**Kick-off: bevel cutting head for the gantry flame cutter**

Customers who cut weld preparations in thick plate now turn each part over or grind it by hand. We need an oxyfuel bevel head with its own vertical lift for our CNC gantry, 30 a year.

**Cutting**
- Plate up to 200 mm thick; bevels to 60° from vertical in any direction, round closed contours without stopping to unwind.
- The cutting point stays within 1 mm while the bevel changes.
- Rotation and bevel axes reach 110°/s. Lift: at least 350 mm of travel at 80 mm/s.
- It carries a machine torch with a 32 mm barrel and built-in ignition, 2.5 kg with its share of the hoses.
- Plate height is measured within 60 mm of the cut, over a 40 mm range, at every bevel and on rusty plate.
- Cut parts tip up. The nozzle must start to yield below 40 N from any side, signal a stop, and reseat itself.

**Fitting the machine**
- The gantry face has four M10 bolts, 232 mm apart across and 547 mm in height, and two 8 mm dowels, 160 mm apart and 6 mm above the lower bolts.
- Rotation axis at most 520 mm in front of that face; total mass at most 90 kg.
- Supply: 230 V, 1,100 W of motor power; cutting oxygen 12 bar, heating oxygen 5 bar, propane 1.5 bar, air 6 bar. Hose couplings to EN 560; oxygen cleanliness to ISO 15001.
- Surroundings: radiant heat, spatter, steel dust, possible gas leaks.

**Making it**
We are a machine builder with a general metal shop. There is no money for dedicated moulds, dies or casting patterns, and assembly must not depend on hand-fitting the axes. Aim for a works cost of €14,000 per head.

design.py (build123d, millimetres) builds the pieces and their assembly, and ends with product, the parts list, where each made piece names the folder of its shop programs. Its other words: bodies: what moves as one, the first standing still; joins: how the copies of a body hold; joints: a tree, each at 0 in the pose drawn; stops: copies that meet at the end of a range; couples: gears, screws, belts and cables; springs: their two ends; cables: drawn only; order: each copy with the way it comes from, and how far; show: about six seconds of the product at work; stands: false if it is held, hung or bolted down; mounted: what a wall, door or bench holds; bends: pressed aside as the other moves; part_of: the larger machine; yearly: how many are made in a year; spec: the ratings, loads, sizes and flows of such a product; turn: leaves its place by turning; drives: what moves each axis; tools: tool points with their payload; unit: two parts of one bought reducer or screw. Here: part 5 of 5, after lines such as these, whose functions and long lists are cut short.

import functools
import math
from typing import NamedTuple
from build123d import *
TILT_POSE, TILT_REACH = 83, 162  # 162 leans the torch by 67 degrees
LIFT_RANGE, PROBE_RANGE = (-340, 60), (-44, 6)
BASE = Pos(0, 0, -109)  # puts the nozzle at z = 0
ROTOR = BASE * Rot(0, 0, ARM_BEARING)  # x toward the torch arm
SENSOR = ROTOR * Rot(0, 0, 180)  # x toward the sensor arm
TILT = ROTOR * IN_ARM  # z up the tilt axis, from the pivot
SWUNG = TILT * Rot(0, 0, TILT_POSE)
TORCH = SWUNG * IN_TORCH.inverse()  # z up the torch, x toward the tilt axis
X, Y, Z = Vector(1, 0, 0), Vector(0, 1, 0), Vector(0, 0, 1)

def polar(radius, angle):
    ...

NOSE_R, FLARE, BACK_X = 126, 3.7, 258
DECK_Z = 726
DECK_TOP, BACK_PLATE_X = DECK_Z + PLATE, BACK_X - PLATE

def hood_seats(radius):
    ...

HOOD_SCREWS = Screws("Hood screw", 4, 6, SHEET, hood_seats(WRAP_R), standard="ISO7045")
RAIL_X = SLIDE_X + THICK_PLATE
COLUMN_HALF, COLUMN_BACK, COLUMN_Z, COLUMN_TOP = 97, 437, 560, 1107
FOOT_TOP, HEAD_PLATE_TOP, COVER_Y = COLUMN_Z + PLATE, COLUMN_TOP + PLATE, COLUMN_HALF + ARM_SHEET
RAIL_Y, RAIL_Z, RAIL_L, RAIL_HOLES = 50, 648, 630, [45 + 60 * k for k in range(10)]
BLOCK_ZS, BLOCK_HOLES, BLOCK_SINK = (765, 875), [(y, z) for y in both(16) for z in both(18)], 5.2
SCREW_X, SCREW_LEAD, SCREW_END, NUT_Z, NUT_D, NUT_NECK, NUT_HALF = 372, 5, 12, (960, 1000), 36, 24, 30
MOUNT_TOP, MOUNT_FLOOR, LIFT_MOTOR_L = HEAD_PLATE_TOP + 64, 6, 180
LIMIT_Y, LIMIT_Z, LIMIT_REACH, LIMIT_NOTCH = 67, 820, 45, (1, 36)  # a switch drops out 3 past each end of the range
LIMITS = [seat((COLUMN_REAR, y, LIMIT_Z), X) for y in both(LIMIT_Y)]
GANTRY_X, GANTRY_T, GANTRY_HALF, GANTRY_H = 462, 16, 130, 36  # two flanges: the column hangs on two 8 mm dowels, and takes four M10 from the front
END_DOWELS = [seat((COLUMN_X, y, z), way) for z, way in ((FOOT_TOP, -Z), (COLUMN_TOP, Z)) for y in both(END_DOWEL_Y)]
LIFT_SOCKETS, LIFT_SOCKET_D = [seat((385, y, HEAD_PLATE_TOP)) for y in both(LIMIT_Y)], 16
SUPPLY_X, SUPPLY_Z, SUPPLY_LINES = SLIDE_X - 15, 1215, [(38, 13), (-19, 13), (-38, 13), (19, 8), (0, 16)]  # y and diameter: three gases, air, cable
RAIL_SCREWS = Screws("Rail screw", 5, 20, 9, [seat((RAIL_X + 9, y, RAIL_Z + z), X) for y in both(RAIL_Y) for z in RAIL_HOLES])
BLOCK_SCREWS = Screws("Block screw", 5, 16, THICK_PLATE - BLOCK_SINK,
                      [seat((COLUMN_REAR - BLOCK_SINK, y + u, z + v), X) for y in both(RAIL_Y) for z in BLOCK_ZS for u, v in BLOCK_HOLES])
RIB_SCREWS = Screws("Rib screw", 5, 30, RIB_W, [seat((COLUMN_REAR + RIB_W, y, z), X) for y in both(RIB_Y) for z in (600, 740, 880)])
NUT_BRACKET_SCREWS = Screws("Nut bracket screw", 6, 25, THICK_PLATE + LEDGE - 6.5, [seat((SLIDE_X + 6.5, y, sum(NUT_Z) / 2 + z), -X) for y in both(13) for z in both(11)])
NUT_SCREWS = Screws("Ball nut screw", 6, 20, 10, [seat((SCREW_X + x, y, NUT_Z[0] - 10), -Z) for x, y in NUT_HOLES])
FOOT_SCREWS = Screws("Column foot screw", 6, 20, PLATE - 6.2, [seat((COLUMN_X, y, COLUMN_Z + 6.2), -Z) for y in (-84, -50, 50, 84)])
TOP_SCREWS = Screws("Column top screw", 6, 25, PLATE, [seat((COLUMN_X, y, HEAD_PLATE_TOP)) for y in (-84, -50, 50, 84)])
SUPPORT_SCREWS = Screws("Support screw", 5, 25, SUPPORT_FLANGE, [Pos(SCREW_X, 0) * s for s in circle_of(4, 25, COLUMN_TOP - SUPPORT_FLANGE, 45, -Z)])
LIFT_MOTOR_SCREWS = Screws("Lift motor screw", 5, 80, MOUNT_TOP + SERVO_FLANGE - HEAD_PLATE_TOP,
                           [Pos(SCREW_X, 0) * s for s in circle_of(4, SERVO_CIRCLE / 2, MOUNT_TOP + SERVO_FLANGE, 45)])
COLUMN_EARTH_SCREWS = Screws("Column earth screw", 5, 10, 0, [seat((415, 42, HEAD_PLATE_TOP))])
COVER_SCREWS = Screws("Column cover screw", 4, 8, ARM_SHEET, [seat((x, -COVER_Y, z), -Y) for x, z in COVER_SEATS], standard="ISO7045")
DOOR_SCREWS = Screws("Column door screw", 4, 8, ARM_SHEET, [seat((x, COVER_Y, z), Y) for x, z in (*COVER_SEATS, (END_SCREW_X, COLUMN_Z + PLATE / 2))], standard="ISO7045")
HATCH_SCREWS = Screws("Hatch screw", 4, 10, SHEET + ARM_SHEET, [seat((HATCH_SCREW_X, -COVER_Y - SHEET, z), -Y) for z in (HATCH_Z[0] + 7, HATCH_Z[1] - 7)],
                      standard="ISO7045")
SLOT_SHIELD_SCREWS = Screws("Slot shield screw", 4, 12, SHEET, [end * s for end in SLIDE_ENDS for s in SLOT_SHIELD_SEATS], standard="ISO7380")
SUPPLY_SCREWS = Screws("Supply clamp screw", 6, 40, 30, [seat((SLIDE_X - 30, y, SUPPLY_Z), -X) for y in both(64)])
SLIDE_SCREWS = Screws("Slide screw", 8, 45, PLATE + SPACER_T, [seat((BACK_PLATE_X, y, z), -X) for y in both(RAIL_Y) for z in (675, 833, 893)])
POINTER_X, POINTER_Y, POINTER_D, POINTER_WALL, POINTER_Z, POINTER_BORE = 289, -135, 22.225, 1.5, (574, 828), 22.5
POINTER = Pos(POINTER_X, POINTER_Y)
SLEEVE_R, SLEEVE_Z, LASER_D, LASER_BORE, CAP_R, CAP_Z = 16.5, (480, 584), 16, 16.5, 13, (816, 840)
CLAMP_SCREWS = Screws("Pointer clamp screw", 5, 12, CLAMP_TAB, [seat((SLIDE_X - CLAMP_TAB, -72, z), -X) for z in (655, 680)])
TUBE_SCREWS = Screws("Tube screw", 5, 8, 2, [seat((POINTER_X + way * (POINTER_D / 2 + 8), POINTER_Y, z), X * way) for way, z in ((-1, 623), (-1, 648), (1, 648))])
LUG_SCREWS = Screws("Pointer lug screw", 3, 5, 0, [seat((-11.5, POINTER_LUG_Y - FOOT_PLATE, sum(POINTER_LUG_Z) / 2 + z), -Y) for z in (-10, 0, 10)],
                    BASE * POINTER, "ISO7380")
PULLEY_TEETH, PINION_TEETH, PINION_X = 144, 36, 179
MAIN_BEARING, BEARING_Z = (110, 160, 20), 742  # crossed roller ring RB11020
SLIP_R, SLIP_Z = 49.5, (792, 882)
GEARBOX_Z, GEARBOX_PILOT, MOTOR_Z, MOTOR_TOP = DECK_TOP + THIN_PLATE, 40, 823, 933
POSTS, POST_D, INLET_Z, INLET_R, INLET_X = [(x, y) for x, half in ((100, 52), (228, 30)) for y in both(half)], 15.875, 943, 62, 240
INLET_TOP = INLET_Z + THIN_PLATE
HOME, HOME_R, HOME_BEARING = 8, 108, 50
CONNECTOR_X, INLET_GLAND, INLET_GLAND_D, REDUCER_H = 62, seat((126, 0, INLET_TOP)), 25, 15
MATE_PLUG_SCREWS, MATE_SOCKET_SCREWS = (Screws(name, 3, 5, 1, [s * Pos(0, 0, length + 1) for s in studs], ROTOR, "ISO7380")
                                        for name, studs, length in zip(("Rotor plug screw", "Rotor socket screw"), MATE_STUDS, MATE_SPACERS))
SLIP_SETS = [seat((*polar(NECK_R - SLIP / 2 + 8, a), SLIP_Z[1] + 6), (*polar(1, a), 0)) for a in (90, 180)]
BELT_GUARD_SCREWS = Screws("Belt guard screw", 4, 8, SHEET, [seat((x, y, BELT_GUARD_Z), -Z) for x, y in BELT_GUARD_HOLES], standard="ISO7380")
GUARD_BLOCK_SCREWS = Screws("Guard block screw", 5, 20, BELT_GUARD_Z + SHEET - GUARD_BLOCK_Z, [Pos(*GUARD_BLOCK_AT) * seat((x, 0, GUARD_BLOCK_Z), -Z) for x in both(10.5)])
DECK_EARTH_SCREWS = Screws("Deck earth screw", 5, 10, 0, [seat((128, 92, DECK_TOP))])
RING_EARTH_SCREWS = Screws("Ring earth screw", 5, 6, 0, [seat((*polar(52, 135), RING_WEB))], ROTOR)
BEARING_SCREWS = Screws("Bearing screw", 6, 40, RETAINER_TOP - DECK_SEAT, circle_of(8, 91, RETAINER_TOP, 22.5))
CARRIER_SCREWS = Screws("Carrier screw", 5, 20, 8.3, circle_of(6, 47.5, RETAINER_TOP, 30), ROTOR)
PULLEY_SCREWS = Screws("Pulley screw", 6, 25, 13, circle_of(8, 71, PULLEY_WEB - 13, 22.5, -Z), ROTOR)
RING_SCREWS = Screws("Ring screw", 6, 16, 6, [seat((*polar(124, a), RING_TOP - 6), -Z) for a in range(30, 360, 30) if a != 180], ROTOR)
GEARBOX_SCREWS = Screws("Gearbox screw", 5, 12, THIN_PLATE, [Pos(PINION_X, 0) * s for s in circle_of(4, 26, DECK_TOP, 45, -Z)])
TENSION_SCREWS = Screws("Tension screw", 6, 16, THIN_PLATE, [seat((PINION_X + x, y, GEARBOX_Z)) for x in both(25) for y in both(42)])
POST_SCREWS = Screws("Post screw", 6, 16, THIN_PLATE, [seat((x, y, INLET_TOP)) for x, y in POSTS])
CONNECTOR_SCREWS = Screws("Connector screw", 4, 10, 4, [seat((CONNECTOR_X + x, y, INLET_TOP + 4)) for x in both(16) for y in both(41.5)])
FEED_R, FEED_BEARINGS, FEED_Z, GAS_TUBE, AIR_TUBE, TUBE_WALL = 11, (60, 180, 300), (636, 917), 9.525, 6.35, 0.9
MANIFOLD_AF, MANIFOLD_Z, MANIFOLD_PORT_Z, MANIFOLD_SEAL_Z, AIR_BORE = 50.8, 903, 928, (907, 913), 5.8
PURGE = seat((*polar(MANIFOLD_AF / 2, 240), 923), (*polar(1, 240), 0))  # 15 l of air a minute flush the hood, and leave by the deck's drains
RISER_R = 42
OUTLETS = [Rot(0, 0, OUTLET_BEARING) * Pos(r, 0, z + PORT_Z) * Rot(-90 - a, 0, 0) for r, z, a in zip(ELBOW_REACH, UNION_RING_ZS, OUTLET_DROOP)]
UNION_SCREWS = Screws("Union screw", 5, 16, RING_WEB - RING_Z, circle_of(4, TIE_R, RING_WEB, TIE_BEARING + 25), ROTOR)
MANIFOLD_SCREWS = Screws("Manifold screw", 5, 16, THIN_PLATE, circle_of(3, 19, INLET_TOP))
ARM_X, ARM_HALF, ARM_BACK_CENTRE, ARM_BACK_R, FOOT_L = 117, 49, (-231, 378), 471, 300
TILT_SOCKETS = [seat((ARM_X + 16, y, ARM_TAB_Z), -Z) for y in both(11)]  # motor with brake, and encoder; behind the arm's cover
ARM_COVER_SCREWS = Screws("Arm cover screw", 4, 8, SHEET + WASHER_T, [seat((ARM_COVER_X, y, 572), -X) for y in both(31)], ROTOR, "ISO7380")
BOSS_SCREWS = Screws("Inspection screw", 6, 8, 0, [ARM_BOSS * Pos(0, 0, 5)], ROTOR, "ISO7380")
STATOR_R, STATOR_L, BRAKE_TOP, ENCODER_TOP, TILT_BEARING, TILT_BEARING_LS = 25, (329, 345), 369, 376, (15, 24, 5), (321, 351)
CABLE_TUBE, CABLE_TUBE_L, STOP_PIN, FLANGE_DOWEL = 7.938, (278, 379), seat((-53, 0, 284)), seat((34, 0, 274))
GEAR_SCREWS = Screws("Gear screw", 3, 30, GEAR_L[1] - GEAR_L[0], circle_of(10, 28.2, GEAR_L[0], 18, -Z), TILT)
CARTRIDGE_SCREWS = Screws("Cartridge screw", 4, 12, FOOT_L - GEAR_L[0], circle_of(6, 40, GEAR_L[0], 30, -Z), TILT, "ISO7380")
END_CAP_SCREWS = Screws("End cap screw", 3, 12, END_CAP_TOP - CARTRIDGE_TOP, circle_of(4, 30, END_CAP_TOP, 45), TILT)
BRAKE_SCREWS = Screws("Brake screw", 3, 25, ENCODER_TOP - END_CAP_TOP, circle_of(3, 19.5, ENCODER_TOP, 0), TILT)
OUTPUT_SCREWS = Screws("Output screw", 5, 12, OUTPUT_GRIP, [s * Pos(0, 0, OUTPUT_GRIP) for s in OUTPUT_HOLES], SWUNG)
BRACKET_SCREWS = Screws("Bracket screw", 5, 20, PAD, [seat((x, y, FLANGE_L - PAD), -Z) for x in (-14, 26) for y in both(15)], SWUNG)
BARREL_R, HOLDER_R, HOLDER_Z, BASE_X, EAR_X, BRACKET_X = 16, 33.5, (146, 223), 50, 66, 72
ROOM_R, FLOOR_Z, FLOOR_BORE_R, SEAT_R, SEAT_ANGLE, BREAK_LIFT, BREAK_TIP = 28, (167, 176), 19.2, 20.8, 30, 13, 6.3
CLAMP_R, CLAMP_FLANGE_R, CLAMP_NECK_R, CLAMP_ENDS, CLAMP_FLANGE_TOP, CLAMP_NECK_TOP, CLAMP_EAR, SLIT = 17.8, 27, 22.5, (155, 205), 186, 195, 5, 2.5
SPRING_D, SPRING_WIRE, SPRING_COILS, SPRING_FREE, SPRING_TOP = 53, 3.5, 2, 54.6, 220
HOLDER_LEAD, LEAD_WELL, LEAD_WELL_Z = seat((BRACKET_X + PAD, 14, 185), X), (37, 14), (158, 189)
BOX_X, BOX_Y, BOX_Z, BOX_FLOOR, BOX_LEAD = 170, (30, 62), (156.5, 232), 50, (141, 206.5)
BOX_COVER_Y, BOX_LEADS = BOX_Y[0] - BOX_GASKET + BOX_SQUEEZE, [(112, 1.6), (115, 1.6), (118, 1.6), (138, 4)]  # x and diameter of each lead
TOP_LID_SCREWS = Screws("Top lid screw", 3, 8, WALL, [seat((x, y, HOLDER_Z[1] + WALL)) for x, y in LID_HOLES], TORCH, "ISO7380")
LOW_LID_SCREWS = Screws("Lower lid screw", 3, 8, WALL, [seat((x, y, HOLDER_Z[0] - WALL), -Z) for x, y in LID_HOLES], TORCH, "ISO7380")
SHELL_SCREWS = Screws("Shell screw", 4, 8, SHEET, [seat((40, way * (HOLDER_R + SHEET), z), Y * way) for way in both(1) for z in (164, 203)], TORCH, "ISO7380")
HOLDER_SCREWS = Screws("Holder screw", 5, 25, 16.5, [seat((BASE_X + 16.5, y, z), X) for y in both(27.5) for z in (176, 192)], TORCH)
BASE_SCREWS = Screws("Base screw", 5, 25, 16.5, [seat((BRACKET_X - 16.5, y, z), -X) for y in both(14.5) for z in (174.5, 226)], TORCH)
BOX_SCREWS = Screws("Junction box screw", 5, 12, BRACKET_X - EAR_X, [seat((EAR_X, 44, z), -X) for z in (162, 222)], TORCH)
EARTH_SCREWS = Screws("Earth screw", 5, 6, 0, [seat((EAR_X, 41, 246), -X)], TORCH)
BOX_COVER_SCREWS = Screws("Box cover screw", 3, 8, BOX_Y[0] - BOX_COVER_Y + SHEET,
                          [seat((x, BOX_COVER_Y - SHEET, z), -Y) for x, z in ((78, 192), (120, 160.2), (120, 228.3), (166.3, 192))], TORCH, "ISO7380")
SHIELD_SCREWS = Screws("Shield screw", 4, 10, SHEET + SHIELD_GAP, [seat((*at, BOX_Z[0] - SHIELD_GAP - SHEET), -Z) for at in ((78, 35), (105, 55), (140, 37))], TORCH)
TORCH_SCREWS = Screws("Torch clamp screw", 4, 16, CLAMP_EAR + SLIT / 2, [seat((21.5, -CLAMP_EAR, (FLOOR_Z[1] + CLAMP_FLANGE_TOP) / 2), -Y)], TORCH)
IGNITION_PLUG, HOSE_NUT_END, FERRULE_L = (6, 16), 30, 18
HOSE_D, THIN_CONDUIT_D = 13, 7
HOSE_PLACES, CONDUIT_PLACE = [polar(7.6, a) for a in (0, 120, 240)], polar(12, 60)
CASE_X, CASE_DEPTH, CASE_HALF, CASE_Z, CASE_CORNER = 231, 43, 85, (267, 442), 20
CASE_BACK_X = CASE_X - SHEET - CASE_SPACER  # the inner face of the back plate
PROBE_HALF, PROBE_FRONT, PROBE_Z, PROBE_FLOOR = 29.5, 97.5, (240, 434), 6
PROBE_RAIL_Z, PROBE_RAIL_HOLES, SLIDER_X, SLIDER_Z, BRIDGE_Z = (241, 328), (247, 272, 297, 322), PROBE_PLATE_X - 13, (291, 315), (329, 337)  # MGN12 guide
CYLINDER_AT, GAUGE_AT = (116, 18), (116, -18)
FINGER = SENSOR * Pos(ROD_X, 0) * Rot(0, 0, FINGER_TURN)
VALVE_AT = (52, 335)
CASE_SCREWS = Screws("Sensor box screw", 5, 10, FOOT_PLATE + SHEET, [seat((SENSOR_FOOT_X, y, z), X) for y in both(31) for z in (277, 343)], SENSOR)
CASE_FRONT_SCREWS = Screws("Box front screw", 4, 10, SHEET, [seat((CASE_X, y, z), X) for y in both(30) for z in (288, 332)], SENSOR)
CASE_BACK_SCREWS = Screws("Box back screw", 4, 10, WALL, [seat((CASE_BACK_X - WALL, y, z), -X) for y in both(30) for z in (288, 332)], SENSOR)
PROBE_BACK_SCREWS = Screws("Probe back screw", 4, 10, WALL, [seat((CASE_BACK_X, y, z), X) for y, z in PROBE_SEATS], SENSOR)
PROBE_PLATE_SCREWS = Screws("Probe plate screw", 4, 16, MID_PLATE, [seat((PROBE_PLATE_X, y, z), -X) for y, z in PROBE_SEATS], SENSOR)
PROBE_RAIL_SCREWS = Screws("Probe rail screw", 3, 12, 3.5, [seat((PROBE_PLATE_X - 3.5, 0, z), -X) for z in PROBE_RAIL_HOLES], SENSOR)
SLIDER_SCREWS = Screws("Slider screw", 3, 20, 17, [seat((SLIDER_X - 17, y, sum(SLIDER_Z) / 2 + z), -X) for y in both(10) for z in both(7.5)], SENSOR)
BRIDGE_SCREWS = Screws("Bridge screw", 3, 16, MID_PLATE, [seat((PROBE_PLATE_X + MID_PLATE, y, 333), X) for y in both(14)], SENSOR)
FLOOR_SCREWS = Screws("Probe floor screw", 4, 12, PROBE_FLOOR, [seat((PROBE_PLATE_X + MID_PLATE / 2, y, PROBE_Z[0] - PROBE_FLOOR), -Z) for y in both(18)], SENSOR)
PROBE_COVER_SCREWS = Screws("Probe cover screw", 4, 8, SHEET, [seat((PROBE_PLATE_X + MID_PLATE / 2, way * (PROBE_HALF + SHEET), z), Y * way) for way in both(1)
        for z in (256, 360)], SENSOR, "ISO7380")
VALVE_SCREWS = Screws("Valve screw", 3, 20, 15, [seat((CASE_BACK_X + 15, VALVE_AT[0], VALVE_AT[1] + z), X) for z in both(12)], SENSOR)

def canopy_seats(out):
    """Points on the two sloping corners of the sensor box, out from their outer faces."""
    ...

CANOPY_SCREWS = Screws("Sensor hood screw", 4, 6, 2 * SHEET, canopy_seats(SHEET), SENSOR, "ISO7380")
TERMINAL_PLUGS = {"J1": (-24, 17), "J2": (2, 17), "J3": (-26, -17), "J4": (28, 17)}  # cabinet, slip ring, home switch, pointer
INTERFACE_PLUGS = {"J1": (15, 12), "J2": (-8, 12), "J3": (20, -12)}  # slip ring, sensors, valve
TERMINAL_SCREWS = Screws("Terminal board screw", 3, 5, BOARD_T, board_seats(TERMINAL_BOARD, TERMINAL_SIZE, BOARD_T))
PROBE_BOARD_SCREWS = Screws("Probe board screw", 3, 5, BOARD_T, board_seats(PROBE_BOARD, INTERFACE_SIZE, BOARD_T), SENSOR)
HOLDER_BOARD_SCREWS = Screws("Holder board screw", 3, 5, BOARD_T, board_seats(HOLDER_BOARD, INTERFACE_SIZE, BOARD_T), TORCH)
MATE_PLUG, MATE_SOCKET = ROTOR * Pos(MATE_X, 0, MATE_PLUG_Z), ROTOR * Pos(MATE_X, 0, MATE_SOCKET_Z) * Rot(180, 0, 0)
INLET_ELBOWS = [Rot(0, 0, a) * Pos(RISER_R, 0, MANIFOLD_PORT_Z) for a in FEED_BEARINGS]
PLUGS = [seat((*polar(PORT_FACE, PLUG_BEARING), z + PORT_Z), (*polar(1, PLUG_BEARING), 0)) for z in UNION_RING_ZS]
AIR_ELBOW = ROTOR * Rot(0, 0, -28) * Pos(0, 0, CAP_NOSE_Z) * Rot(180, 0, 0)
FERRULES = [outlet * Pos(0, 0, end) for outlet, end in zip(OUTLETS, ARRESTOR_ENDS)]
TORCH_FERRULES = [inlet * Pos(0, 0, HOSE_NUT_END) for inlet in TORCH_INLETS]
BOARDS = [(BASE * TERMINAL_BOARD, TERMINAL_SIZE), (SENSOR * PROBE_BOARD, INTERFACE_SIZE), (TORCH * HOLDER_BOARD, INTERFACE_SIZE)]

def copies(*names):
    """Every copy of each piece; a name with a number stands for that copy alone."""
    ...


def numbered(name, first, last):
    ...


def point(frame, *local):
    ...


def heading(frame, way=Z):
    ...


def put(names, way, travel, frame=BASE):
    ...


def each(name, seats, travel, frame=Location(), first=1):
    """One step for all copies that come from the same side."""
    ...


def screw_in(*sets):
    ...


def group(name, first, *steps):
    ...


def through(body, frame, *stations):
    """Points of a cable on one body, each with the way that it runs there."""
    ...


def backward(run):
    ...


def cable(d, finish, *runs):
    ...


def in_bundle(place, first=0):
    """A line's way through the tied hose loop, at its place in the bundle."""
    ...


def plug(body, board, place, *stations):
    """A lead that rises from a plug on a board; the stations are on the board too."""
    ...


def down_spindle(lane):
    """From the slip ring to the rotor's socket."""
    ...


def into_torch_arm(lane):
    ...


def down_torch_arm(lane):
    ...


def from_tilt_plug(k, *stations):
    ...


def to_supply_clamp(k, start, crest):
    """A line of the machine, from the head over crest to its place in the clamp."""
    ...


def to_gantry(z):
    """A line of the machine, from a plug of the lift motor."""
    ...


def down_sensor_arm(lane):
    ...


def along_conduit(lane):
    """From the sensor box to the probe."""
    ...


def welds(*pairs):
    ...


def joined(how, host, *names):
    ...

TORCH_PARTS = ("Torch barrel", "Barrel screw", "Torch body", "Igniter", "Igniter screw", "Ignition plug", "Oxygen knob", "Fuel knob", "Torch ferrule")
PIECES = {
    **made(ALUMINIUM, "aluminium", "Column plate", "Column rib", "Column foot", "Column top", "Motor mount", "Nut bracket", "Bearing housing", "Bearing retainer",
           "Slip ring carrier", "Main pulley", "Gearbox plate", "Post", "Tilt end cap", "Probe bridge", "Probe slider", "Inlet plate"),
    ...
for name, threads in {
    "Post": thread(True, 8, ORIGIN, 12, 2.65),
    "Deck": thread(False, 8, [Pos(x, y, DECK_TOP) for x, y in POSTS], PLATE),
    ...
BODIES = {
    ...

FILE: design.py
    "rotor": copies(
        "Main bearing inner", "Spindle", "Slip ring carrier", "Slip ring rotor", "Slip ring set screw", "Main pulley", "Home target", "Ring dowel", CARRIER_SCREWS,
        PULLEY_SCREWS, RING_SCREWS, RING_EARTH_SCREWS, "Ring", "Drum",
        "Plug spacer", "Socket spacer", "Rotor plug", "Rotor socket", MATE_PLUG_SCREWS, MATE_SOCKET_SCREWS, "Fuel arrestor", "Fuel ferrule",
        "Union ring", "Union seal", "Air seal", "Union top ring", "Union head", "Union cap", "Upper union bearing outer", "Lower union bearing outer", "Tie rod",
        "Tie rod nut", "Port plug", UNION_SCREWS,
        "Oxygen elbow", "Fuel elbow", "Check valve", "Flashback arrestor", "Check valve ferrule", "Arrestor ferrule", "Air elbow", *numbered("Hose tie", 1, 5),
        "Arm shell", "Arm back", "Arm front", "Arm foot", "Arm boss", "Arm gasket", "Arm cover", "Blanking plug", "Arm gland", ARM_COVER_SCREWS, BOSS_SCREWS,
        "Arm cover washer", "Arm cover nut", "Arm tab", "Tilt socket", "Tilt plug",
        "Tilt housing", "Tilt end cap", "Circular spline", "Tilt stator", "Tilt bearing outer", "Tilt brake", "Tilt encoder", "Stop pin",
        "Stop buffer", GEAR_SCREWS, CARTRIDGE_SCREWS, END_CAP_SCREWS, BRAKE_SCREWS,
        "Sensor arm side", "Sensor arm outer", "Sensor arm inner", "Sensor arm foot", "Sensor lead bush", "Sensor box", "Sensor box back", "Sensor hood",
        "Sensor box nut", "Sensor hood nut", "Box spacer", "Probe spacer", "Probe valve",
        "Probe plate", "Probe floor", "Probe bridge", "Probe cover", "Probe rail", "Probe cylinder", "Probe encoder", "Conduit fitting", "Conduit nut", "Conduit",
        "Interface board-1", *numbered("Board spacer", 5, 8),
        CASE_SCREWS, CASE_FRONT_SCREWS, CASE_BACK_SCREWS, PROBE_BACK_SCREWS, PROBE_PLATE_SCREWS, PROBE_RAIL_SCREWS, BRIDGE_SCREWS, FLOOR_SCREWS, PROBE_COVER_SCREWS,
        VALVE_SCREWS, CANOPY_SCREWS, PROBE_BOARD_SCREWS),
    "bracket": copies(
        "Flexspline", "Cable tube", "Tilt flange", "Flange dowel", OUTPUT_SCREWS, BRACKET_SCREWS, "Torch bracket", "Holder base", "Holder body", "Holder shell",
        "Holder lid", "Holder seal", "Holder spring", "Touch sensor", "Spring guide", "Holder dowel",
        "Junction box", "Junction gasket", "Junction cover", "Slot grommet", "Heat shield", "Shield spacer", "Interface board-2", *numbered("Board spacer", 9, 12),
        TOP_LID_SCREWS, LOW_LID_SCREWS, SHELL_SCREWS, HOLDER_SCREWS, BASE_SCREWS, BOX_SCREWS, EARTH_SCREWS, BOX_COVER_SCREWS, SHIELD_SCREWS, HOLDER_BOARD_SCREWS),
    "torch": copies("Clamp sleeve", "Guide pin", TORCH_SCREWS, *TORCH_PARTS, "Nozzle", "Nozzle sleeve", "Nozzle nut"),
    "probe": copies("Probe block", "Probe slider", SLIDER_SCREWS, "Piston rod", "Encoder plunger", "Probe rod", "Rod nut", "Probe finger", "Finger nut", "Contact ball"),
    "lift screw": copies("Ball screw", "Support inner ring", "Foot bearing inner", "Screw key", "Lift coupling", "Coupling set screw", "Lift motor shaft", "Motor key-1"),
    "drive pulley": copies("Gearbox shaft", "Drive pulley", "Motor key-2", "Pulley set screw"),
    "tilt motor": copies("Tilt shaft", "Wave generator", "Tilt rotor", "Tilt bearing inner", "Brake hub", "Encoder ring"),
}

JOINS = [
    *welds(("Housing wall", "Deck"), ("Back plate", "Deck"), ("Back plate", "Housing wall"), ("Guard lid", "Housing wall"), ("Guard band", "Guard lid"),
           ("Wrap band", "Shoulder"), ("Hood wall", "Shoulder"), ("Hood top", "Hood wall"),
           ("Drum", "Ring"), ("Arm foot", "Arm shell"), ("Arm back", "Arm shell"), ("Arm front", "Arm shell"), ("Arm boss", "Arm shell"), ("Arm shell", "Drum"),
           ("Arm shell", "Ring"), ("Arm back", "Ring"), ("Arm tab", "Arm front"), ("Pointer sleeve", "Pointer tube"), ("Pointer lug", "Pointer tube")),
    *welds(*[(side, other) for side in copies("Sensor arm side") for other in ("Sensor arm outer", "Sensor arm inner", "Sensor arm foot", "Drum", "Ring")]),
    *[join for host in ("Union shaft", "Tube spider") for join in joined("braze", host, "Gas tube", "Air tube")],  # in a vacuum furnace, which leaves no flux or scale
    *joined("press", "Housing wall", "Hood nut"), *joined("press", "Sensor box", "Sensor box nut", "Sensor hood nut"), *joined("press", "Arm front", "Arm cover nut"),
    *joined("press", "Belt guard", "Guard block nut"), *joined("press", "Column plate", "Column dowel"), *joined("press", "Manifold", "Torque pin"),
    *joined("press", "Slide plate", "Slide dowel"), *joined("press", "Main pulley", "Home target", "Ring dowel"), *joined("press", "Tilt flange", "Flange dowel"),
    *joined("press", "Arm foot", "Stop pin"), *joined("press", "Stop pin", "Stop buffer"), *joined("press", "Clamp sleeve", "Guide pin"),
    *joined("press", "Holder base", "Holder dowel"), *joined("press", "Bearing housing", "Lip seal"),
    # the ring that turns against its load is pressed; the other slides in its seat, or is bonded there
    *joined("press", "Ball screw", "Foot bearing inner"), *joined("press", "Union top ring", "Upper union bearing outer"),
    *joined("press", "Union cap", "Lower union bearing outer"), *joined("press", "Tilt shaft", "Tilt bearing inner", "Wave generator"),
    *joined("glue", "Tilt housing", "Tilt bearing outer-1"), *joined("glue", "Tilt end cap", "Tilt bearing outer-2"),
    *joined("glue", "Tilt shaft", "Tilt rotor", "Brake hub", "Encoder ring"), *joined("glue", "Tilt housing", "Tilt stator"),
    *joined("glue", "Tilt flange", "Cable tube"), *joined("glue", "Pointer tube", "Pointer cap"), *joined("glue", "Holder body", "Touch sensor"),  # retaining compound
    *joined("clamp", "Clamp sleeve", "Torch barrel"), *joined("snap", "Arm cover", "Blanking plug"), *joined("snap", "Sensor arm foot", "Sensor lead bush"),
    *joined("snap", "Head connector", "Head plug"),
]

ORDER = [
    {"put": copies("Column plate")},
    put("Column rib", X, 30), *screw_in(RIB_SCREWS), *each("Column dowel", END_DOWELS, 20),
    group("slide", "Slide plate", put("Lift rail", X, 40), *screw_in(RAIL_SCREWS), put("Slide dowel", -X, 50), put(["Lift block-2", "Lift block-4"], -Z, 280),
          put(["Lift block-1", "Lift block-3"], -Z, 170), put("Slot shield", X, 30), *screw_in(SLOT_SHIELD_SCREWS), put("Supply clamp", -X, 20), *screw_in(SUPPLY_SCREWS)),
    put("@slide", -X, 40), *screw_in(BLOCK_SCREWS),
    group("ball screw", "Nut bracket", put(["Ball screw", "Ball nut"], -Z, 220), *screw_in(NUT_SCREWS), put(["Foot bearing outer", "Foot bearing inner"], -Z, 20)),
    put("@ball screw", X, 140), *screw_in(NUT_BRACKET_SCREWS),
    group("column foot", "Column foot", put("Lift buffer-1", Z, 20)), put("@column foot", -Z, 110), *screw_in(FOOT_SCREWS),
    group("column top", "Column top", put(["Screw support", "Support inner ring"], -Z, 50), *screw_in(SUPPORT_SCREWS), put("Lift buffer-2", -Z, 20),
          put("Lift socket", Z, 20), *screw_in(COLUMN_EARTH_SCREWS)),
    put("@column top", Z, 210), *screw_in(TOP_SCREWS),
    put("Screw key", -Y, 15), put("Lift coupling", Z, 30), put("Coupling set screw-1", Y, 100), put("Motor mount", Z, 70),
    {"group": "lift motor", "steps": [{"put": copies("Lift motor", "Lift motor shaft")}, put("Motor key-1", -Y, 15)]}, put("@lift motor", Z, 50),
    *screw_in(LIFT_MOTOR_SCREWS), put("Coupling set screw-2", Y, 100), put("Limit switch", X, 120),
    put("Column cover", -Y, 30), *screw_in(COVER_SCREWS), put("Column hatch", -Y, 20), *screw_in(HATCH_SCREWS), put("Column door", Y, 220), *screw_in(DOOR_SCREWS),

    put("Pointer clamp", -X, 30), *screw_in(CLAMP_SCREWS),
    put("Spacer bar", -X, 50),
    group("housing", "Deck", put("Housing wall", -X, 400), put("Back plate", X, 30), put("Guard lid", -X, 220), put("Guard band", -Z, 70),
          *each("Hood nut", hood_seats(NOSE_R), 20), put("Spare gland", X, 20)),
    put("@housing", -X, 40),
    *[{"put": [name], "path": [[-70, 0, 0], [0, 0, 250 if s.position.Z > DECK_Z else -100]]} for name, s in zip(copies(SLIDE_SCREWS), SLIDE_SCREWS.seats)],
    *screw_in(DECK_EARTH_SCREWS),
    group("bearing housing", "Bearing housing", put("Lip seal", -Z, 20)), put("@bearing housing", Z, 200), put(["Main bearing outer", "Main bearing inner"], Z, 200),
    put("Bearing retainer", Z, 200), *screw_in(BEARING_SCREWS),
    put("Spindle", -Z, 120), group("carrier", "Slip ring carrier", put("Socket spacer", -Z, 20)), put("@carrier", Z, 200), *screw_in(CARRIER_SCREWS),
    group("main pulley", "Main pulley", put("Home target", Z, 20), put("Ring dowel", -Z, 20)), put("@main pulley", -Z, 90), *screw_in(PULLEY_SCREWS),
    group("gear motor", "Gearbox plate", put(["Rotation gearbox", "Rotation motor", "Gearbox shaft"], Z, 60), *screw_in(GEARBOX_SCREWS), put("Motor key-2", -Y, 15),
          put("Drive pulley", -Z, 30), put("Pulley set screw", X, 50)),
    put("@gear motor", Z, 230), {"put": copies("Rotation belt"), "in_place": "wound"},
    *screw_in(TENSION_SCREWS), put("Home switch", Z, 220),
    put("Belt guard spacer", -Z, 80), group("belt guard", "Belt guard", put("Guard block nut", Z, 20), put("Guard block", -Z, 20), *screw_in(GUARD_BLOCK_SCREWS)),
    {"put": ["@belt guard"], "path": [[0, 0, -17], [-8, 0, 0], [0, 0, -45]]}, *screw_in(BELT_GUARD_SCREWS),
    put(numbered("Board spacer", 1, 4), Z, 200), put("Terminal board", Z, 200), *screw_in(TERMINAL_SCREWS),
    put("Post", Z, 230), put(["Slip ring stator", "Slip ring rotor"], Z, 190), *each("Slip ring set screw", SLIP_SETS, 160, ROTOR),
    put("Rotor socket", -Z, 80), *screw_in(MATE_SOCKET_SCREWS),
    group("rotor", "Ring", put("Drum", -Z, 30),
          group("torch arm", "Arm shell", put("Arm foot", -Z, 40, TILT), put("Arm back", X, 60, ROTOR),
                group("arm front", "Arm front", put("Arm cover nut", X, 20, ROTOR), put("Arm tab", X, 20, ROTOR)), put("@arm front", -X, 40, ROTOR),
                put("Arm boss", -Y, 20, ROTOR)),
          put("@torch arm", X, 60, ROTOR),
          group("tilt cartridge", "Tilt housing",
                group("tilt shaft", "Tilt shaft", put("Tilt rotor", Z, 50, TILT), put(["Tilt bearing outer-1", "Tilt bearing inner-1"], -Z, 25, TILT),
                      put(["Tilt bearing outer-2", "Tilt bearing inner-2"], Z, 30, TILT)),
                put("Tilt stator", Z, 40, TILT), put("@tilt shaft", Z, 60, TILT), put("Tilt end cap", Z, 40, TILT),
                *screw_in(END_CAP_SCREWS), put("Wave generator", -Z, 40, TILT),  # pressed on with the shaft's upper end on the anvil, which spares the bearings
                put(["Tilt brake", "Brake hub"], Z, 30, TILT),
                put(["Tilt encoder", "Encoder ring"], Z, 20, TILT), *screw_in(BRAKE_SCREWS), put(["Circular spline", "Flexspline"], -Z, 40, TILT),
                *screw_in(GEAR_SCREWS)),
          put("@tilt cartridge", -Z, 100, TILT), *screw_in(CARTRIDGE_SCREWS), put("Stop pin", -Z, 40, TILT), put("Stop buffer", -Z, 30, TILT),
          *[{"put": copies(name), "path": [[0, 0, -down], heading(ROTOR, X * -60)]} for name, down in (("Tilt socket", 25), ("Tilt plug", 14))],
          put("Arm gland", -X, 20, ROTOR), put("Arm gasket", -X, 20, ROTOR), put("Arm cover washer", -X, 20, ROTOR), put("Arm cover", -X, 20, ROTOR),
          *screw_in(ARM_COVER_SCREWS, BOSS_SCREWS, RING_EARTH_SCREWS), put("Blanking plug", -X, 20, ROTOR),
          group("sensor arm", "Sensor arm side-1", put("Sensor arm outer", Y, 80, SENSOR), put("Sensor arm inner", Y, 80, SENSOR),
                put("Sensor arm side-2", Y, 40, SENSOR), put("Sensor arm foot", -X, 40, SENSOR)),
          put("@sensor arm", -Z, 90), put("Sensor lead bush", -X, 20, SENSOR),
          {"group": "gas union", "steps": [
                group("union core", "Union shaft", put("Air tube", Z, 20), put("Gas tube", Z, 20), put("Tube spider", Z, 30)), {"put": ["@union core"]},
                put(["Upper union bearing outer", "Upper union bearing inner"], Z, 300), put("Union top ring", Z, 300), put("Union head", Z, 300),
                # each ring gets its elbow first: there is no room to turn one once the cap is on
                *[step for k, elbow in ((3, "Oxygen elbow-2"), (2, "Fuel elbow-1"), (1, "Oxygen elbow-1")) for step in (
                    group(f"union ring {k}", f"Union ring-{k}", put(elbow, X, 30, ROTOR * OUTLETS[0]), put(f"Port plug-{k}", Z, 20, ROTOR * PLUGS[0]),
                          put(f"Union seal-{2 * k - 1}", -Z, 20), put(f"Union seal-{2 * k}", Z, 20)), put(f"@union ring {k}", -Z, 120))],
                group("union cap", "Union cap", put("Air seal", Z, 30), put(["Lower union bearing outer", "Lower union bearing inner"], Z, 20)),
                put("@union cap", -Z, 40), put("Tie rod", -Z, 160), put("Tie rod nut", -Z, 30), put("Air elbow", -Z, 20)]},
          put("@gas union", -Z, 310), *screw_in(UNION_SCREWS), put("Plug spacer", Z, 20), put("Rotor plug", X, 40, ROTOR), *screw_in(MATE_PLUG_SCREWS)),
    put("@rotor", -Z, 330), *screw_in(RING_SCREWS),
    group("inlet", "Manifold", put("Air tube seal", -Z, 20), put("Gas tube seal", -Z, 20), put("Torque pin", -Z, 20),
          *[put(name, X, 20, place) for name, place in zip(("Inlet elbow-1", "Fuel inlet elbow", "Inlet elbow-2"), INLET_ELBOWS)], put("Air inlet", Z, 20),
          put("Purge restrictor", Z, 20, PURGE),
          put("Inlet plate", Z, 50), *screw_in(MANIFOLD_SCREWS), put("Head connector", Z, 30), *screw_in(CONNECTOR_SCREWS), put("Inlet reducer", Z, 20),
          put("Pointer gland-2", Z, 20)),
    put("@inlet", Z, 60), *screw_in(POST_SCREWS),
    group("tilt flange", "Tilt flange", put("Cable tube", Z, 30, TILT), put("Flange dowel", -Z, 20, TILT)), put("@tilt flange", -Z, 110, TILT), *screw_in(OUTPUT_SCREWS),
    group("bracket", "Holder base", put("Holder dowel", -X, 50, TORCH), put("Torch bracket", X, 20, TORCH), *screw_in(BASE_SCREWS)), put("@bracket", -Z, 30, TILT),
    *screw_in(BRACKET_SCREWS),
    group("holder", "Holder body", put("Touch sensor", -Z, 70, TORCH),
          *[group(f"lid {k}", f"Holder lid-{k}", put(f"Holder seal-{k}", Z, 10, TORCH)) for k in (1, 2)], put("@lid 1", -Z, 20, TORCH), *screw_in(LOW_LID_SCREWS),
          group("clamp", "Clamp sleeve", put("Guide pin", -Z, 20, TORCH), *screw_in(TORCH_SCREWS)), put("@clamp", Z, 80, TORCH), put("Holder spring", Z, 50, TORCH),
          put("Spring guide", Z, 30, TORCH), put("@lid 2", Z, 20, TORCH), *screw_in(TOP_LID_SCREWS)),
    put("@holder", -X, 30, TORCH), *screw_in(HOLDER_SCREWS),
    group("junction box", "Junction box", put(numbered("Board spacer", 9, 12), -Y, 40, TORCH), put("Interface board-2", -Y, 40, TORCH), *screw_in(HOLDER_BOARD_SCREWS),
          put("Junction gasket", -Y, 20, TORCH), put("Junction cover", -Y, 20, TORCH), put("Slot grommet", -Y, 20, TORCH),
          *screw_in(BOX_COVER_SCREWS), put("Shield spacer", -Z, 20, TORCH), put("Heat shield", -Z, 20, TORCH), *screw_in(SHIELD_SCREWS)),
    put("@junction box", Y, 80, TORCH), *screw_in(BOX_SCREWS, EARTH_SCREWS),
    put(TORCH_PARTS, Z, 180, TORCH), put("Holder shell", -Z, 180, TORCH), *screw_in(SHELL_SCREWS), put(["Nozzle sleeve", "Nozzle nut"], -Z, 30, TORCH),
    put("Nozzle", -Z, 60, TORCH),
    group("height sensor", "Sensor box back",
          put(numbered("Board spacer", 5, 8), X, 20, SENSOR), put("Interface board-1", X, 20, SENSOR), *screw_in(PROBE_BOARD_SCREWS), put("Probe valve", X, 30, SENSOR),
          *screw_in(VALVE_SCREWS),
          put("Box spacer", X, 50, SENSOR), *screw_in(CASE_BACK_SCREWS), put("Probe spacer", -X, 20, SENSOR), *screw_in(PROBE_BACK_SCREWS),
          group("box", "Sensor box", put("Sensor box nut", -X, 60, SENSOR), *each("Sensor hood nut", [s * Rot(180, 0, 0) for s in canopy_seats(0)], 15, SENSOR),
                put("Conduit fitting-1", Y, 20, SENSOR), put("Conduit nut-1", -Y, 15, SENSOR)),
          put("@box", X, 60, SENSOR), *screw_in(CASE_FRONT_SCREWS),
          group("probe", "Probe plate", put("Probe rail", -X, 20, SENSOR), *screw_in(PROBE_RAIL_SCREWS), put("Probe block", -Z, 100), put("Probe slider", -X, 30, SENSOR),
                *screw_in(SLIDER_SCREWS),
                put("Probe bridge", -X, 50, SENSOR), *screw_in(BRIDGE_SCREWS)),
          put("@probe", -X, 30, SENSOR), *screw_in(PROBE_PLATE_SCREWS), put(["Probe cylinder", "Piston rod"], Z, 150), put(["Probe encoder", "Encoder plunger"], Z, 150),
          group("probe rod", "Probe rod", put("Rod nut", Z, 20)), put("@probe rod", -Z, 80), put("Probe floor", -Z, 100), *screw_in(FLOOR_SCREWS),
          put("Finger nut", -Z, 30),
          group("probe cover", "Probe cover", put("Conduit fitting-2", Y, 20, SENSOR), put("Conduit nut-2", -Y, 15, SENSOR)), put("@probe cover", -X, 80, SENSOR),
          *screw_in(PROBE_COVER_SCREWS),
          put("Conduit", Y, 90, SENSOR), put("Sensor hood", Z, 120), *screw_in(CANOPY_SCREWS)),
    {"put": ["@height sensor"], "path": [heading(SENSOR, X * -10), [0, 0, -260]]}, *screw_in(CASE_SCREWS),
    group("finger", "Probe finger", put("Contact ball", -X, 20, FINGER)), put("@finger", -Z, 30),
    *[put(names, Z, 30, ROTOR * outlet)
      for names, outlet in zip((["Check valve", "Check valve ferrule"], ["Fuel arrestor", "Fuel ferrule"], ["Flashback arrestor", "Arrestor ferrule"]), OUTLETS)],
    *[{"put": [tie], "in_place": "tied"} for tie in numbered("Hose tie", 1, 5)],
    group("hood", "Wrap band", put("Shoulder", Z, 100), put("Hood wall", Z, 130), put("Hood top", Z, 50)), put("@hood", Z, 220), *screw_in(HOOD_SCREWS),
    put("Head plug", Z, 30),
    group("pointer", "Pointer tube", put("Pointer sleeve", -Z, 20), put("Pointer lug", -Y, 20), *screw_in(LUG_SCREWS), put("Laser pointer", -Z, 80),
          put("Laser set screw", X, 20)), put("@pointer", -Z, 240),
    *screw_in(TUBE_SCREWS), put("Pointer cap", Z, 30), put("Pointer gland-1", Z, 20),
]

BRAID, LEAD, AIR, EARTH = "stainless steel", "black rubber", "#2f6fd0 plastic", "green-yellow plastic"
TERMINALS, PROBE_PLUGS, HOLDER_PLUGS = (board for board, _ in BOARDS)
OVER_HOOD = through("head", BASE, ((126, 0, INLET_TOP + 32), Z), ((126, 0, 988), Z), ((113, -46, 1024), (-0.35, -1, 0)), ((99, -106, 970), (0.25, -0.4, -0.9)),
                    ((157, -126, 928), X), ((250, -133, 925), X), ((POINTER_X, POINTER_Y, 886), -Z), ((POINTER_X, POINTER_Y, CAP_Z[1] + 17), -Z))
TO_IGNITER = [*through("rotor", ROTOR, ((ARM_X - 13, 24, 502), -X), ((50, -5, 509), (-0.5, -0.85, 0.1)), ((43, -75, 522), (0.1, -1, 0.1)),
                       ((86, -185, 526), (0.75, -0.6, -0.2))), *in_bundle(CONDUIT_PLACE, 1),
              *through("torch", TORCH, ((22, -45, 364), (0, 1, 0.25)), ((9, -10, 380), (-0.1, 1, 0.1)), ((*IGNITION_PLUG, 356), -Z))]
TOUCH_WAYS = [[((12.2, 21, 155.6), -Z), ((17.5, 18, 150), (0.8, -0.6, 0))],
              [((-24.3, 0, 155.6), -Z), ((-23, 7, 149), (0.3, 0.95, 0)), ((0, 24, 148.2), X), ((18, 15, 148.2), (0.8, -0.6, 0))],
              [((12.2, -21, 155.6), -Z), ((17.5, -16.5, 150), (0.7, 0.7, 0)), ((24, 2, 150), (0.2, 1, 0))]]

# Supply, all fused in the machine's cabinet, through the lift motor's plugs, the lift sockets and the head connector:
#   230 V from two servo drives, 4.2 A (12.6 peak) to the lift motor and 2.8 A (8.4 peak) to the rotation motor;
#   48 V 3 A (7 peak) from a third, over the slip ring and the rotor's plug, to the tilt motor;
#   24 V 2 A for both brakes, the switches, the pointer, the igniter, the probe valve and both interface boards; protective earth.
# Each encoder goes back to its drive, and the drives switch their brakes. Each of the three touch sensors has a line of its own to the cabinet's two-channel safety
# controller, which tests them with pulses. When any one of them or a limit switch drops out, it shuts the gas valves, has the drives stop at full torque
# (stop category 1), then takes the torque off and drops the brakes. It opens the gas valves only while the air, and with it the hood's purge, is on.
CABLES = [
    *[cable(HOSE_D, BRAID, through("rotor", ROTOR * start, ((0, 0, 4), Z), ((0, 0, FERRULE_L + 2), Z)), in_bundle(place),
            through("torch", TORCH * end, ((0, 0, FERRULE_L + 2), -Z), ((0, 0, 4), -Z)))
      for start, place, end in zip(FERRULES, HOSE_PLACES, (TORCH_FERRULES[2], TORCH_FERRULES[0], TORCH_FERRULES[1]))],
    # the machine's lines to the head: their weight and the flexing of the lift end at the supply clamp
    *[cable(SUPPLY_LINES[k][1], finish, to_supply_clamp(k, start, crest)) for k, (finish, start, crest) in enumerate((
        (AIR, (*polar(RISER_R, FEED_BEARINGS[0]), MANIFOLD_PORT_Z + 50), (140, 1112)), ("red plastic", (*polar(RISER_R, FEED_BEARINGS[1]), MANIFOLD_PORT_Z + 50), (110, 1134)),
        (AIR, (*polar(RISER_R, FEED_BEARINGS[2]), MANIFOLD_PORT_Z + 50), (140, 1112)), (LEAD, (0, 0, INLET_Z + 24), (125, 1128)),
        (LEAD, (CONNECTOR_X, 0, INLET_TOP + 92), (160, 1112))))],
    # lift motor with its brake, its encoder, the column's earth, and the limit switches
    cable(7, LEAD, to_gantry(MOUNT_TOP + LIFT_MOTOR_L - 60)), cable(5, LEAD, to_gantry(MOUNT_TOP + LIFT_MOTOR_L - 25)),
    cable(3, EARTH, through("column", BASE * COLUMN_EARTH_SCREWS.seats[0], ((0, 0, 5), Z), ((25, 0, 32), X), ((GANTRY_X - 415, 0, 32), X))),
    *[cable(3, LEAD, through("column", BASE * limit, ((0, 0, 16), Z)), through("column", BASE * socket, ((0, 0, LIMIT_Z + 45 - HEAD_PLATE_TOP), Z), ((0, 0, -12), Z)))
      for limit, socket in zip(LIMITS, LIFT_SOCKETS)],
    # rotation motor and encoder, slip ring power, earth
    cable(7, LEAD, through("head", BASE, ((70, 10, INLET_Z - 6), -Z), ((100, 20, 908), (1, 0.3, 0)), ((170, 35, 908), X))),
    cable(5, LEAD, through("head", BASE, ((70, 22, INLET_Z - 6), -Z), ((100, 28, 893), (0.9, 0.1, -0.4)), ((170, 35, 873), X))),
    cable(8, LEAD, through("head", BASE, ((52, 0, INLET_Z - 6), -Z), ((42, 0, SLIP_Z[1]), -Z))),
    cable(3, EARTH, through("head", BASE, ((72, 0, INLET_Z - 6), -Z), ((118, 5, 850), (0.3, 0.3, -0.9)), ((128, 70, 790), (0, 0.5, -0.85)),
                            ((128, 92, DECK_TOP + 5), -Z))),
    # terminal board: from the connector, and to the slip ring, the home switch and the pointer
    cable(6, LEAD, plug("head", TERMINALS, TERMINAL_PLUGS["J1"]), through("head", BASE, ((150, -68, 815), (-0.25, 0.3, 0.9)), ((112, -24, 880), (-0.6, 0.25, 0.75)),
            ((70, -15, INLET_Z - 6), Z))),
    cable(6, LEAD, plug("head", TERMINALS, TERMINAL_PLUGS["J2"]), through("head", BASE, ((155, -90, 795), -X), ((90, -82, 812), (-0.9, 0.4, 0.1)),
            ((35, -35, 820), (-0.7, 0.7, 0)))),
    cable(3, LEAD, plug("head", TERMINALS, TERMINAL_PLUGS["J3"]), through("head", BASE, ((130, -85, 782), Y), ((128, 0, 780), Y), ((105, 78, 782), (-0.85, 0.5, 0)),
            ((*polar(HOME_R, HOME_BEARING), DECK_TOP + 16), -Z))),
    cable(4, LEAD, plug("head", TERMINALS, TERMINAL_PLUGS["J4"]), through("head", BASE, ((160, -52, 860), (-0.5, 0.3, 0.8)), ((126, 0, INLET_Z - 12), Z)), OVER_HOOD,
          through("head", BASE * POINTER, ((0, 0, SLEEVE_Z[0] + 68), -Z))),
    cable(10, BRAID, OVER_HOOD),
    # the slip ring's leads to the rotor's socket; from its plug on, the rotor's earth
    *[cable(4, LEAD, down_spindle(lane)) for lane in (-11, -6.6, -2.2, 2.2, 6.6, 11)],
    cable(3, EARTH, through("rotor", MATE_PLUG, ((-6, 17, -6), (-1, 0.3, 0))), through("rotor", ROTOR, ((-12, 31, 709), (-1, 0.25, 0))),
          through("rotor", ROTOR * RING_EARTH_SCREWS.seats[0], ((0, 0, 5), -Z))),
    # tilt motor with its brake, and encoder: to their sockets behind the arm's cover, and from the plugs to the cartridge
    *[cable(d, LEAD, down_torch_arm(lane), through("rotor", ROTOR * socket, ((0, 0, -8), Z))) for d, lane, socket in zip((5, 3), (-5.6, 9.8), TILT_SOCKETS)],
    cable(4, LEAD, from_tilt_plug(0, ((165, -5, 495), (0.5, 0.1, -0.85))), through("rotor", TILT, ((-33, 0, 374), (0.42, 0, -0.9)), ((-20.3, 0, STATOR_L[1]), (0.4, 0, -0.9)))),
    cable(3, LEAD, from_tilt_plug(0, ((150, -10, 470), (0.15, 0.1, -1))), through("rotor", TILT, ((-22.4, -5, 364), X))),
    cable(3, LEAD, from_tilt_plug(1, ((155, 8, 470), (0.2, -0.1, -1))), through("rotor", TILT, ((-22.6, 4.5, 372.5), X))),
    # through the tilt axis to the holder's board, and from there to the touch sensors
    cable(4, LEAD, down_torch_arm(-0.5), through("rotor", ROTOR, ((156, 0, 595), (0.4, 0, -0.9)), ((208, 0, 455), (0.3, 0, -0.95))),
          through("rotor", TILT, ((0, 0, CABLE_TUBE_L[1] + 2), -Z)), through("bracket", SWUNG, ((0, 0, 265), -Z), ((0, 11, 250), (0, 1, -0.3))),
          through("bracket", TORCH, ((BOX_LEADS[3][0], BOX_COVER_Y - 4, BOX_LEAD[1]), Y)), backward(plug("bracket", HOLDER_PLUGS, INTERFACE_PLUGS["J1"]))),
    *[cable(1.6, LEAD, through("bracket", TORCH, *start, ((29, 11 + y, 151 + z), (1, 0.35, 0)), ((LEAD_WELL[0] - z, LEAD_WELL[1] + y, 162), Z),
                               ((LEAD_WELL[0] - z, LEAD_WELL[1] + y, 178), Z), ((44, 14 + y, 185 + z), X), ((86, 14 + y, 185 + z), X),
                               ((x - 4, 15, 201), (0.6, 0.4, 0.7)), ((x, BOX_COVER_Y - 4, BOX_LEAD[1]), Y)),
            backward(plug("bracket", HOLDER_PLUGS, (INTERFACE_PLUGS["J2"][0] + 3 * k - 3, INTERFACE_PLUGS["J2"][1]))))
      for k, (start, (x, _), (y, z)) in enumerate(zip(TOUCH_WAYS, BOX_LEADS, (polar(1.2, a) for a in (60, 300, 180))))],
    # ignition, in a thin conduit along the hoses; the torch's earth
    cable(4, LEAD, down_torch_arm(4.5), through("rotor", ROTOR, ((155, 12, 595), (0.1, 0.25, -1)), ((152, 24, 540), -Z), ((ARM_X + 6, 24, 502), -X)), TO_IGNITER),
    cable(THIN_CONDUIT_D, BRAID, TO_IGNITER),
    cable(2.5, EARTH, through("bracket", TORCH, ((EAR_X - 1.5, 45, 246), (-0.1, 0.2, 1)), ((57, 53, 275), (-0.25, 0, 1))),
          through("torch", TORCH, ((47, 42, 308), (-0.35, -0.65, 0.65)), ((27, 3, 320), (-0.5, -0.85, 0)), ((22, -2, 320), (-0.7, -0.7, 0)))),
    # air: from the union to the torch arm, over to the sensor arm and its valve, and on to the cylinder
    cable(THIN_CONDUIT_D, BRAID, through("rotor", AIR_ELBOW, ((14, 0, 12), X), ((24, 0, 12), X)), through("rotor", ROTOR, ((62, -24, 504), (1, -0.15, -0.1)),
            ((ARM_X - 13, -24, 502), X))),
    cable(4, AIR, through("rotor", ROTOR, ((ARM_X + 5, -24, 502), X), ((150, -24, 535), Z), ((153, -18, 595), (-0.1, 0.15, 1))), backward(into_torch_arm(-10.7)),
          through("rotor", ROTOR, ((28, -33, 700), (-1, -0.55, 0)), ((-8, -36, 701), (-1, 0.35, 0)), ((-35, -15, 699), (-0.75, 0.6, -0.25))), down_sensor_arm(3),
          through("rotor", SENSOR, ((216, 18, 305), (-0.3, 1, -0.2)), ((203, 40, 301), (-0.3, 1, 0)), ((199, VALVE_AT[0], VALVE_AT[1] - 20), Z))),
    *[cable(3, AIR, through("rotor", SENSOR, ((CASE_BACK_X + 15, VALVE_AT[0] + y, VALVE_AT[1]), X), ((219, VALVE_AT[0] + y, 350), Z),
                            ((215, 60 + y / 2, 380 + lane), (-0.2, 0.6, 0.8)), ((211, CASE_HALF - 6, 391 + lane), Y)), along_conduit(lane),
            through("rotor", SENSOR, ((125.5, PROBE_HALF - 3, 391 + lane), -Y), ((133, CYLINDER_AT[1], 391 + 4 * lane), (0, 0, lane)),
                    ((133, CYLINDER_AT[1], port - 2.5 * lane), (0, 0, lane)), ((122.5, CYLINDER_AT[1], port), -X)))
      for y, lane, port in ((-4, 4, 422), (4, -4, 344))],
    # the probe's board, its valve and its encoder
    cable(4, LEAD, through("rotor", MATE_PLUG, ((-6, 12.5, -6), (-1, 0.6, 0))), through("rotor", ROTOR, ((-8, 22, 706), (-1, -0.1, -0.15)), ((-34, 10, 700), (-0.85, -0.4, -0.35))),
          down_sensor_arm(-3), through("rotor", SENSOR, ((218, -2, 326), Z), ((220, 7, 374), Z)),
          backward(plug("rotor", PROBE_PLUGS, INTERFACE_PLUGS["J1"]))),

    cable(2.5, LEAD, plug("rotor", PROBE_PLUGS, INTERFACE_PLUGS["J3"]), through("rotor", SENSOR, ((215, 22, 366), Y), ((218, 34, 366), Y),
            ((208, 44.5, 366), (-0.7, 0.7, 0)))),
    cable(3, LEAD, plug("rotor", PROBE_PLUGS, INTERFACE_PLUGS["J2"]), through("rotor", SENSOR, ((222, -2, 400), Y), ((211, 55, 396), (0, 1, -0.15)),
            ((211, CASE_HALF - 6, 391), Y)), along_conduit(0),
          through("rotor", SENSOR, ((125.5, PROBE_HALF - 3, 391), -Y), ((130, -3, 394), (0, -1, 0.3)), ((132.5, -17, 410), Z), ((122, GAUGE_AT[1], 422), -X))),
]

product = {
    "name": "Oxyfuel bevel rotator head, a cutting robot wrist with lift",
    "yearly": 30,
    "stands": False,
    "mounted": copies("Column foot", "Column top"),
    "part_of": "CNC gantry flame cutting machine",
    "pieces": PIECES,
    "bodies": BODIES,
    "joins": JOINS,
    "joints": [
        {"name": "lift", "type": "slide", "on": "column", "moves": "head", "at": point(BASE, RAIL_X + 10, RAIL_Y, BLOCK_ZS[0]), "axis": [0, 0, 1],
         "range": list(LIFT_RANGE)},
        {"name": "rotation", "type": "hinge", "on": "head", "moves": "rotor", "at": point(BASE, 0, 0, BEARING_Z + 10), "axis": [0, 0, 1]},
        {"name": "tilt", "type": "hinge", "on": "rotor", "moves": "bracket", "at": point(TILT, 0, 0, FOOT_L), "axis": heading(TILT),
         "range": [-TILT_REACH - TILT_POSE, TILT_REACH - TILT_POSE]},
        {"name": "breakaway", "type": "turn-slide", "on": "bracket", "moves": "torch", "at": point(TORCH, 0, -CLAMP_FLANGE_R, FLOOR_Z[1]), "axis": heading(TORCH),
         "about": heading(TORCH, X), "range": {"slide": [0, BREAK_LIFT], "turn": [0, BREAK_TIP]}},
        {"name": "probe", "type": "slide", "on": "rotor", "moves": "probe", "at": point(SENSOR, SLIDER_X, 0, sum(SLIDER_Z) / 2), "axis": [0, 0, 1],
         "range": list(PROBE_RANGE)},
        {"name": "lift screw", "type": "hinge", "on": "column", "moves": "lift screw", "at": point(BASE, SCREW_X, 0, COLUMN_TOP), "axis": [0, 0, 1]},
        {"name": "drive pulley", "type": "hinge", "on": "head", "moves": "drive pulley", "at": point(BASE, PINION_X, 0, GEARBOX_Z), "axis": [0, 0, 1]},
        {"name": "tilt motor", "type": "hinge", "on": "rotor", "moves": "tilt motor", "at": point(TILT, 0, 0, STATOR_L[0]), "axis": heading(TILT)},
    ],
    "couples": [
        {"follows": "lift screw", "drive": "lift", "ratio": -360 / SCREW_LEAD, "between": ["Ball screw-1", "Ball nut-1"], "unit": True},
        {"follows": "drive pulley", "drive": "rotation", "between": ["Drive pulley-1", "Main pulley-1"], "belt": "Rotation belt-1"},
        {"follows": "tilt motor", "drive": "tilt", "ratio": -100, "between": ["Wave generator-1", "Flexspline-1"], "unit": True},
    ],
    "stops": [
        {"joint": "breakaway.slide", "at": 0, "between": ["Clamp sleeve-1", "Holder body-1"]},
        {"joint": "breakaway.slide", "at": BREAK_LIFT, "between": ["Clamp sleeve-1", "Spring guide-1"]},
        {"joint": "breakaway.turn", "at": 0, "between": ["Clamp sleeve-1", "Holder body-1"]},
        {"joint": "breakaway.turn", "at": BREAK_TIP, "between": ["Torch barrel-1", "Spring guide-1"]},
    ],
    "bends": [[seal, part] for seal in copies("Holder seal") for part in copies("Torch barrel", "Torch body")],
    "springs": [{"copy": "Holder spring-1", "from": ["torch", point(TORCH, 0, 0, CLAMP_FLANGE_TOP)], "to": ["bracket", point(TORCH, 0, 0, SPRING_TOP)]}],
    "drives": [
        {"joint": "lift", "by": ["Lift motor-1", "Lift motor shaft-1"], "rated": 1500, "peak": 4500, "speed": 100, "brake": True},
        {"joint": "rotation", "by": ["Rotation gearbox-1", "Gearbox shaft-1"], "rated": 45, "peak": 90, "speed": 130},
        {"joint": "tilt", "by": ["Tilt stator-1", "Tilt rotor-1"], "rated": 16, "peak": 37, "speed": 130, "brake": True},
        {"joint": "probe", "by": ["Probe cylinder-1", "Piston rod-1"], "rated": 35, "peak": 39, "speed": 100},
    ],
    "tools": [{"on": "Nozzle-1", "at": point(TORCH, 0, 0, 19), "payload_kg": 1}],
    "cables": CABLES,
    "order": ORDER,
    "show": [
        {"move": {"lift": 60, "tilt": -TILT_POSE, "probe": 6}, "seconds": 1.2},
        {"move": {"lift": 4, "probe": -24}, "seconds": 0.8},
        {"move": {"tilt": 10, "rotation": 40}, "seconds": 1},
        {"move": {"rotation": 360}, "seconds": 2.6, "steady": True},
        {"move": {"lift": 0, "tilt": 0, "probe": 0}, "seconds": 0.6},
    ],
    "spec": {
        "grams": 76000,
        "volts": 230,
        "watts": 1100,
        "flows": [
            *[{"of": gas, "bar": bar, "in": point(BASE * inlet, 0, 0, 45), "out": point(ROTOR * outlet, 0, 0, 2), "bore": 5}
              for (gas, bar), inlet, outlet in zip((("oxygen", 12), ("propane", 1.5), ("oxygen", 5)), INLET_ELBOWS, FERRULES)],
            {"of": "air", "bar": 6, "in": point(BASE, 0, 0, INLET_Z + 20), "out": point(AIR_ELBOW, 10, 0, 12), "bore": 3},
        ],
    },
}
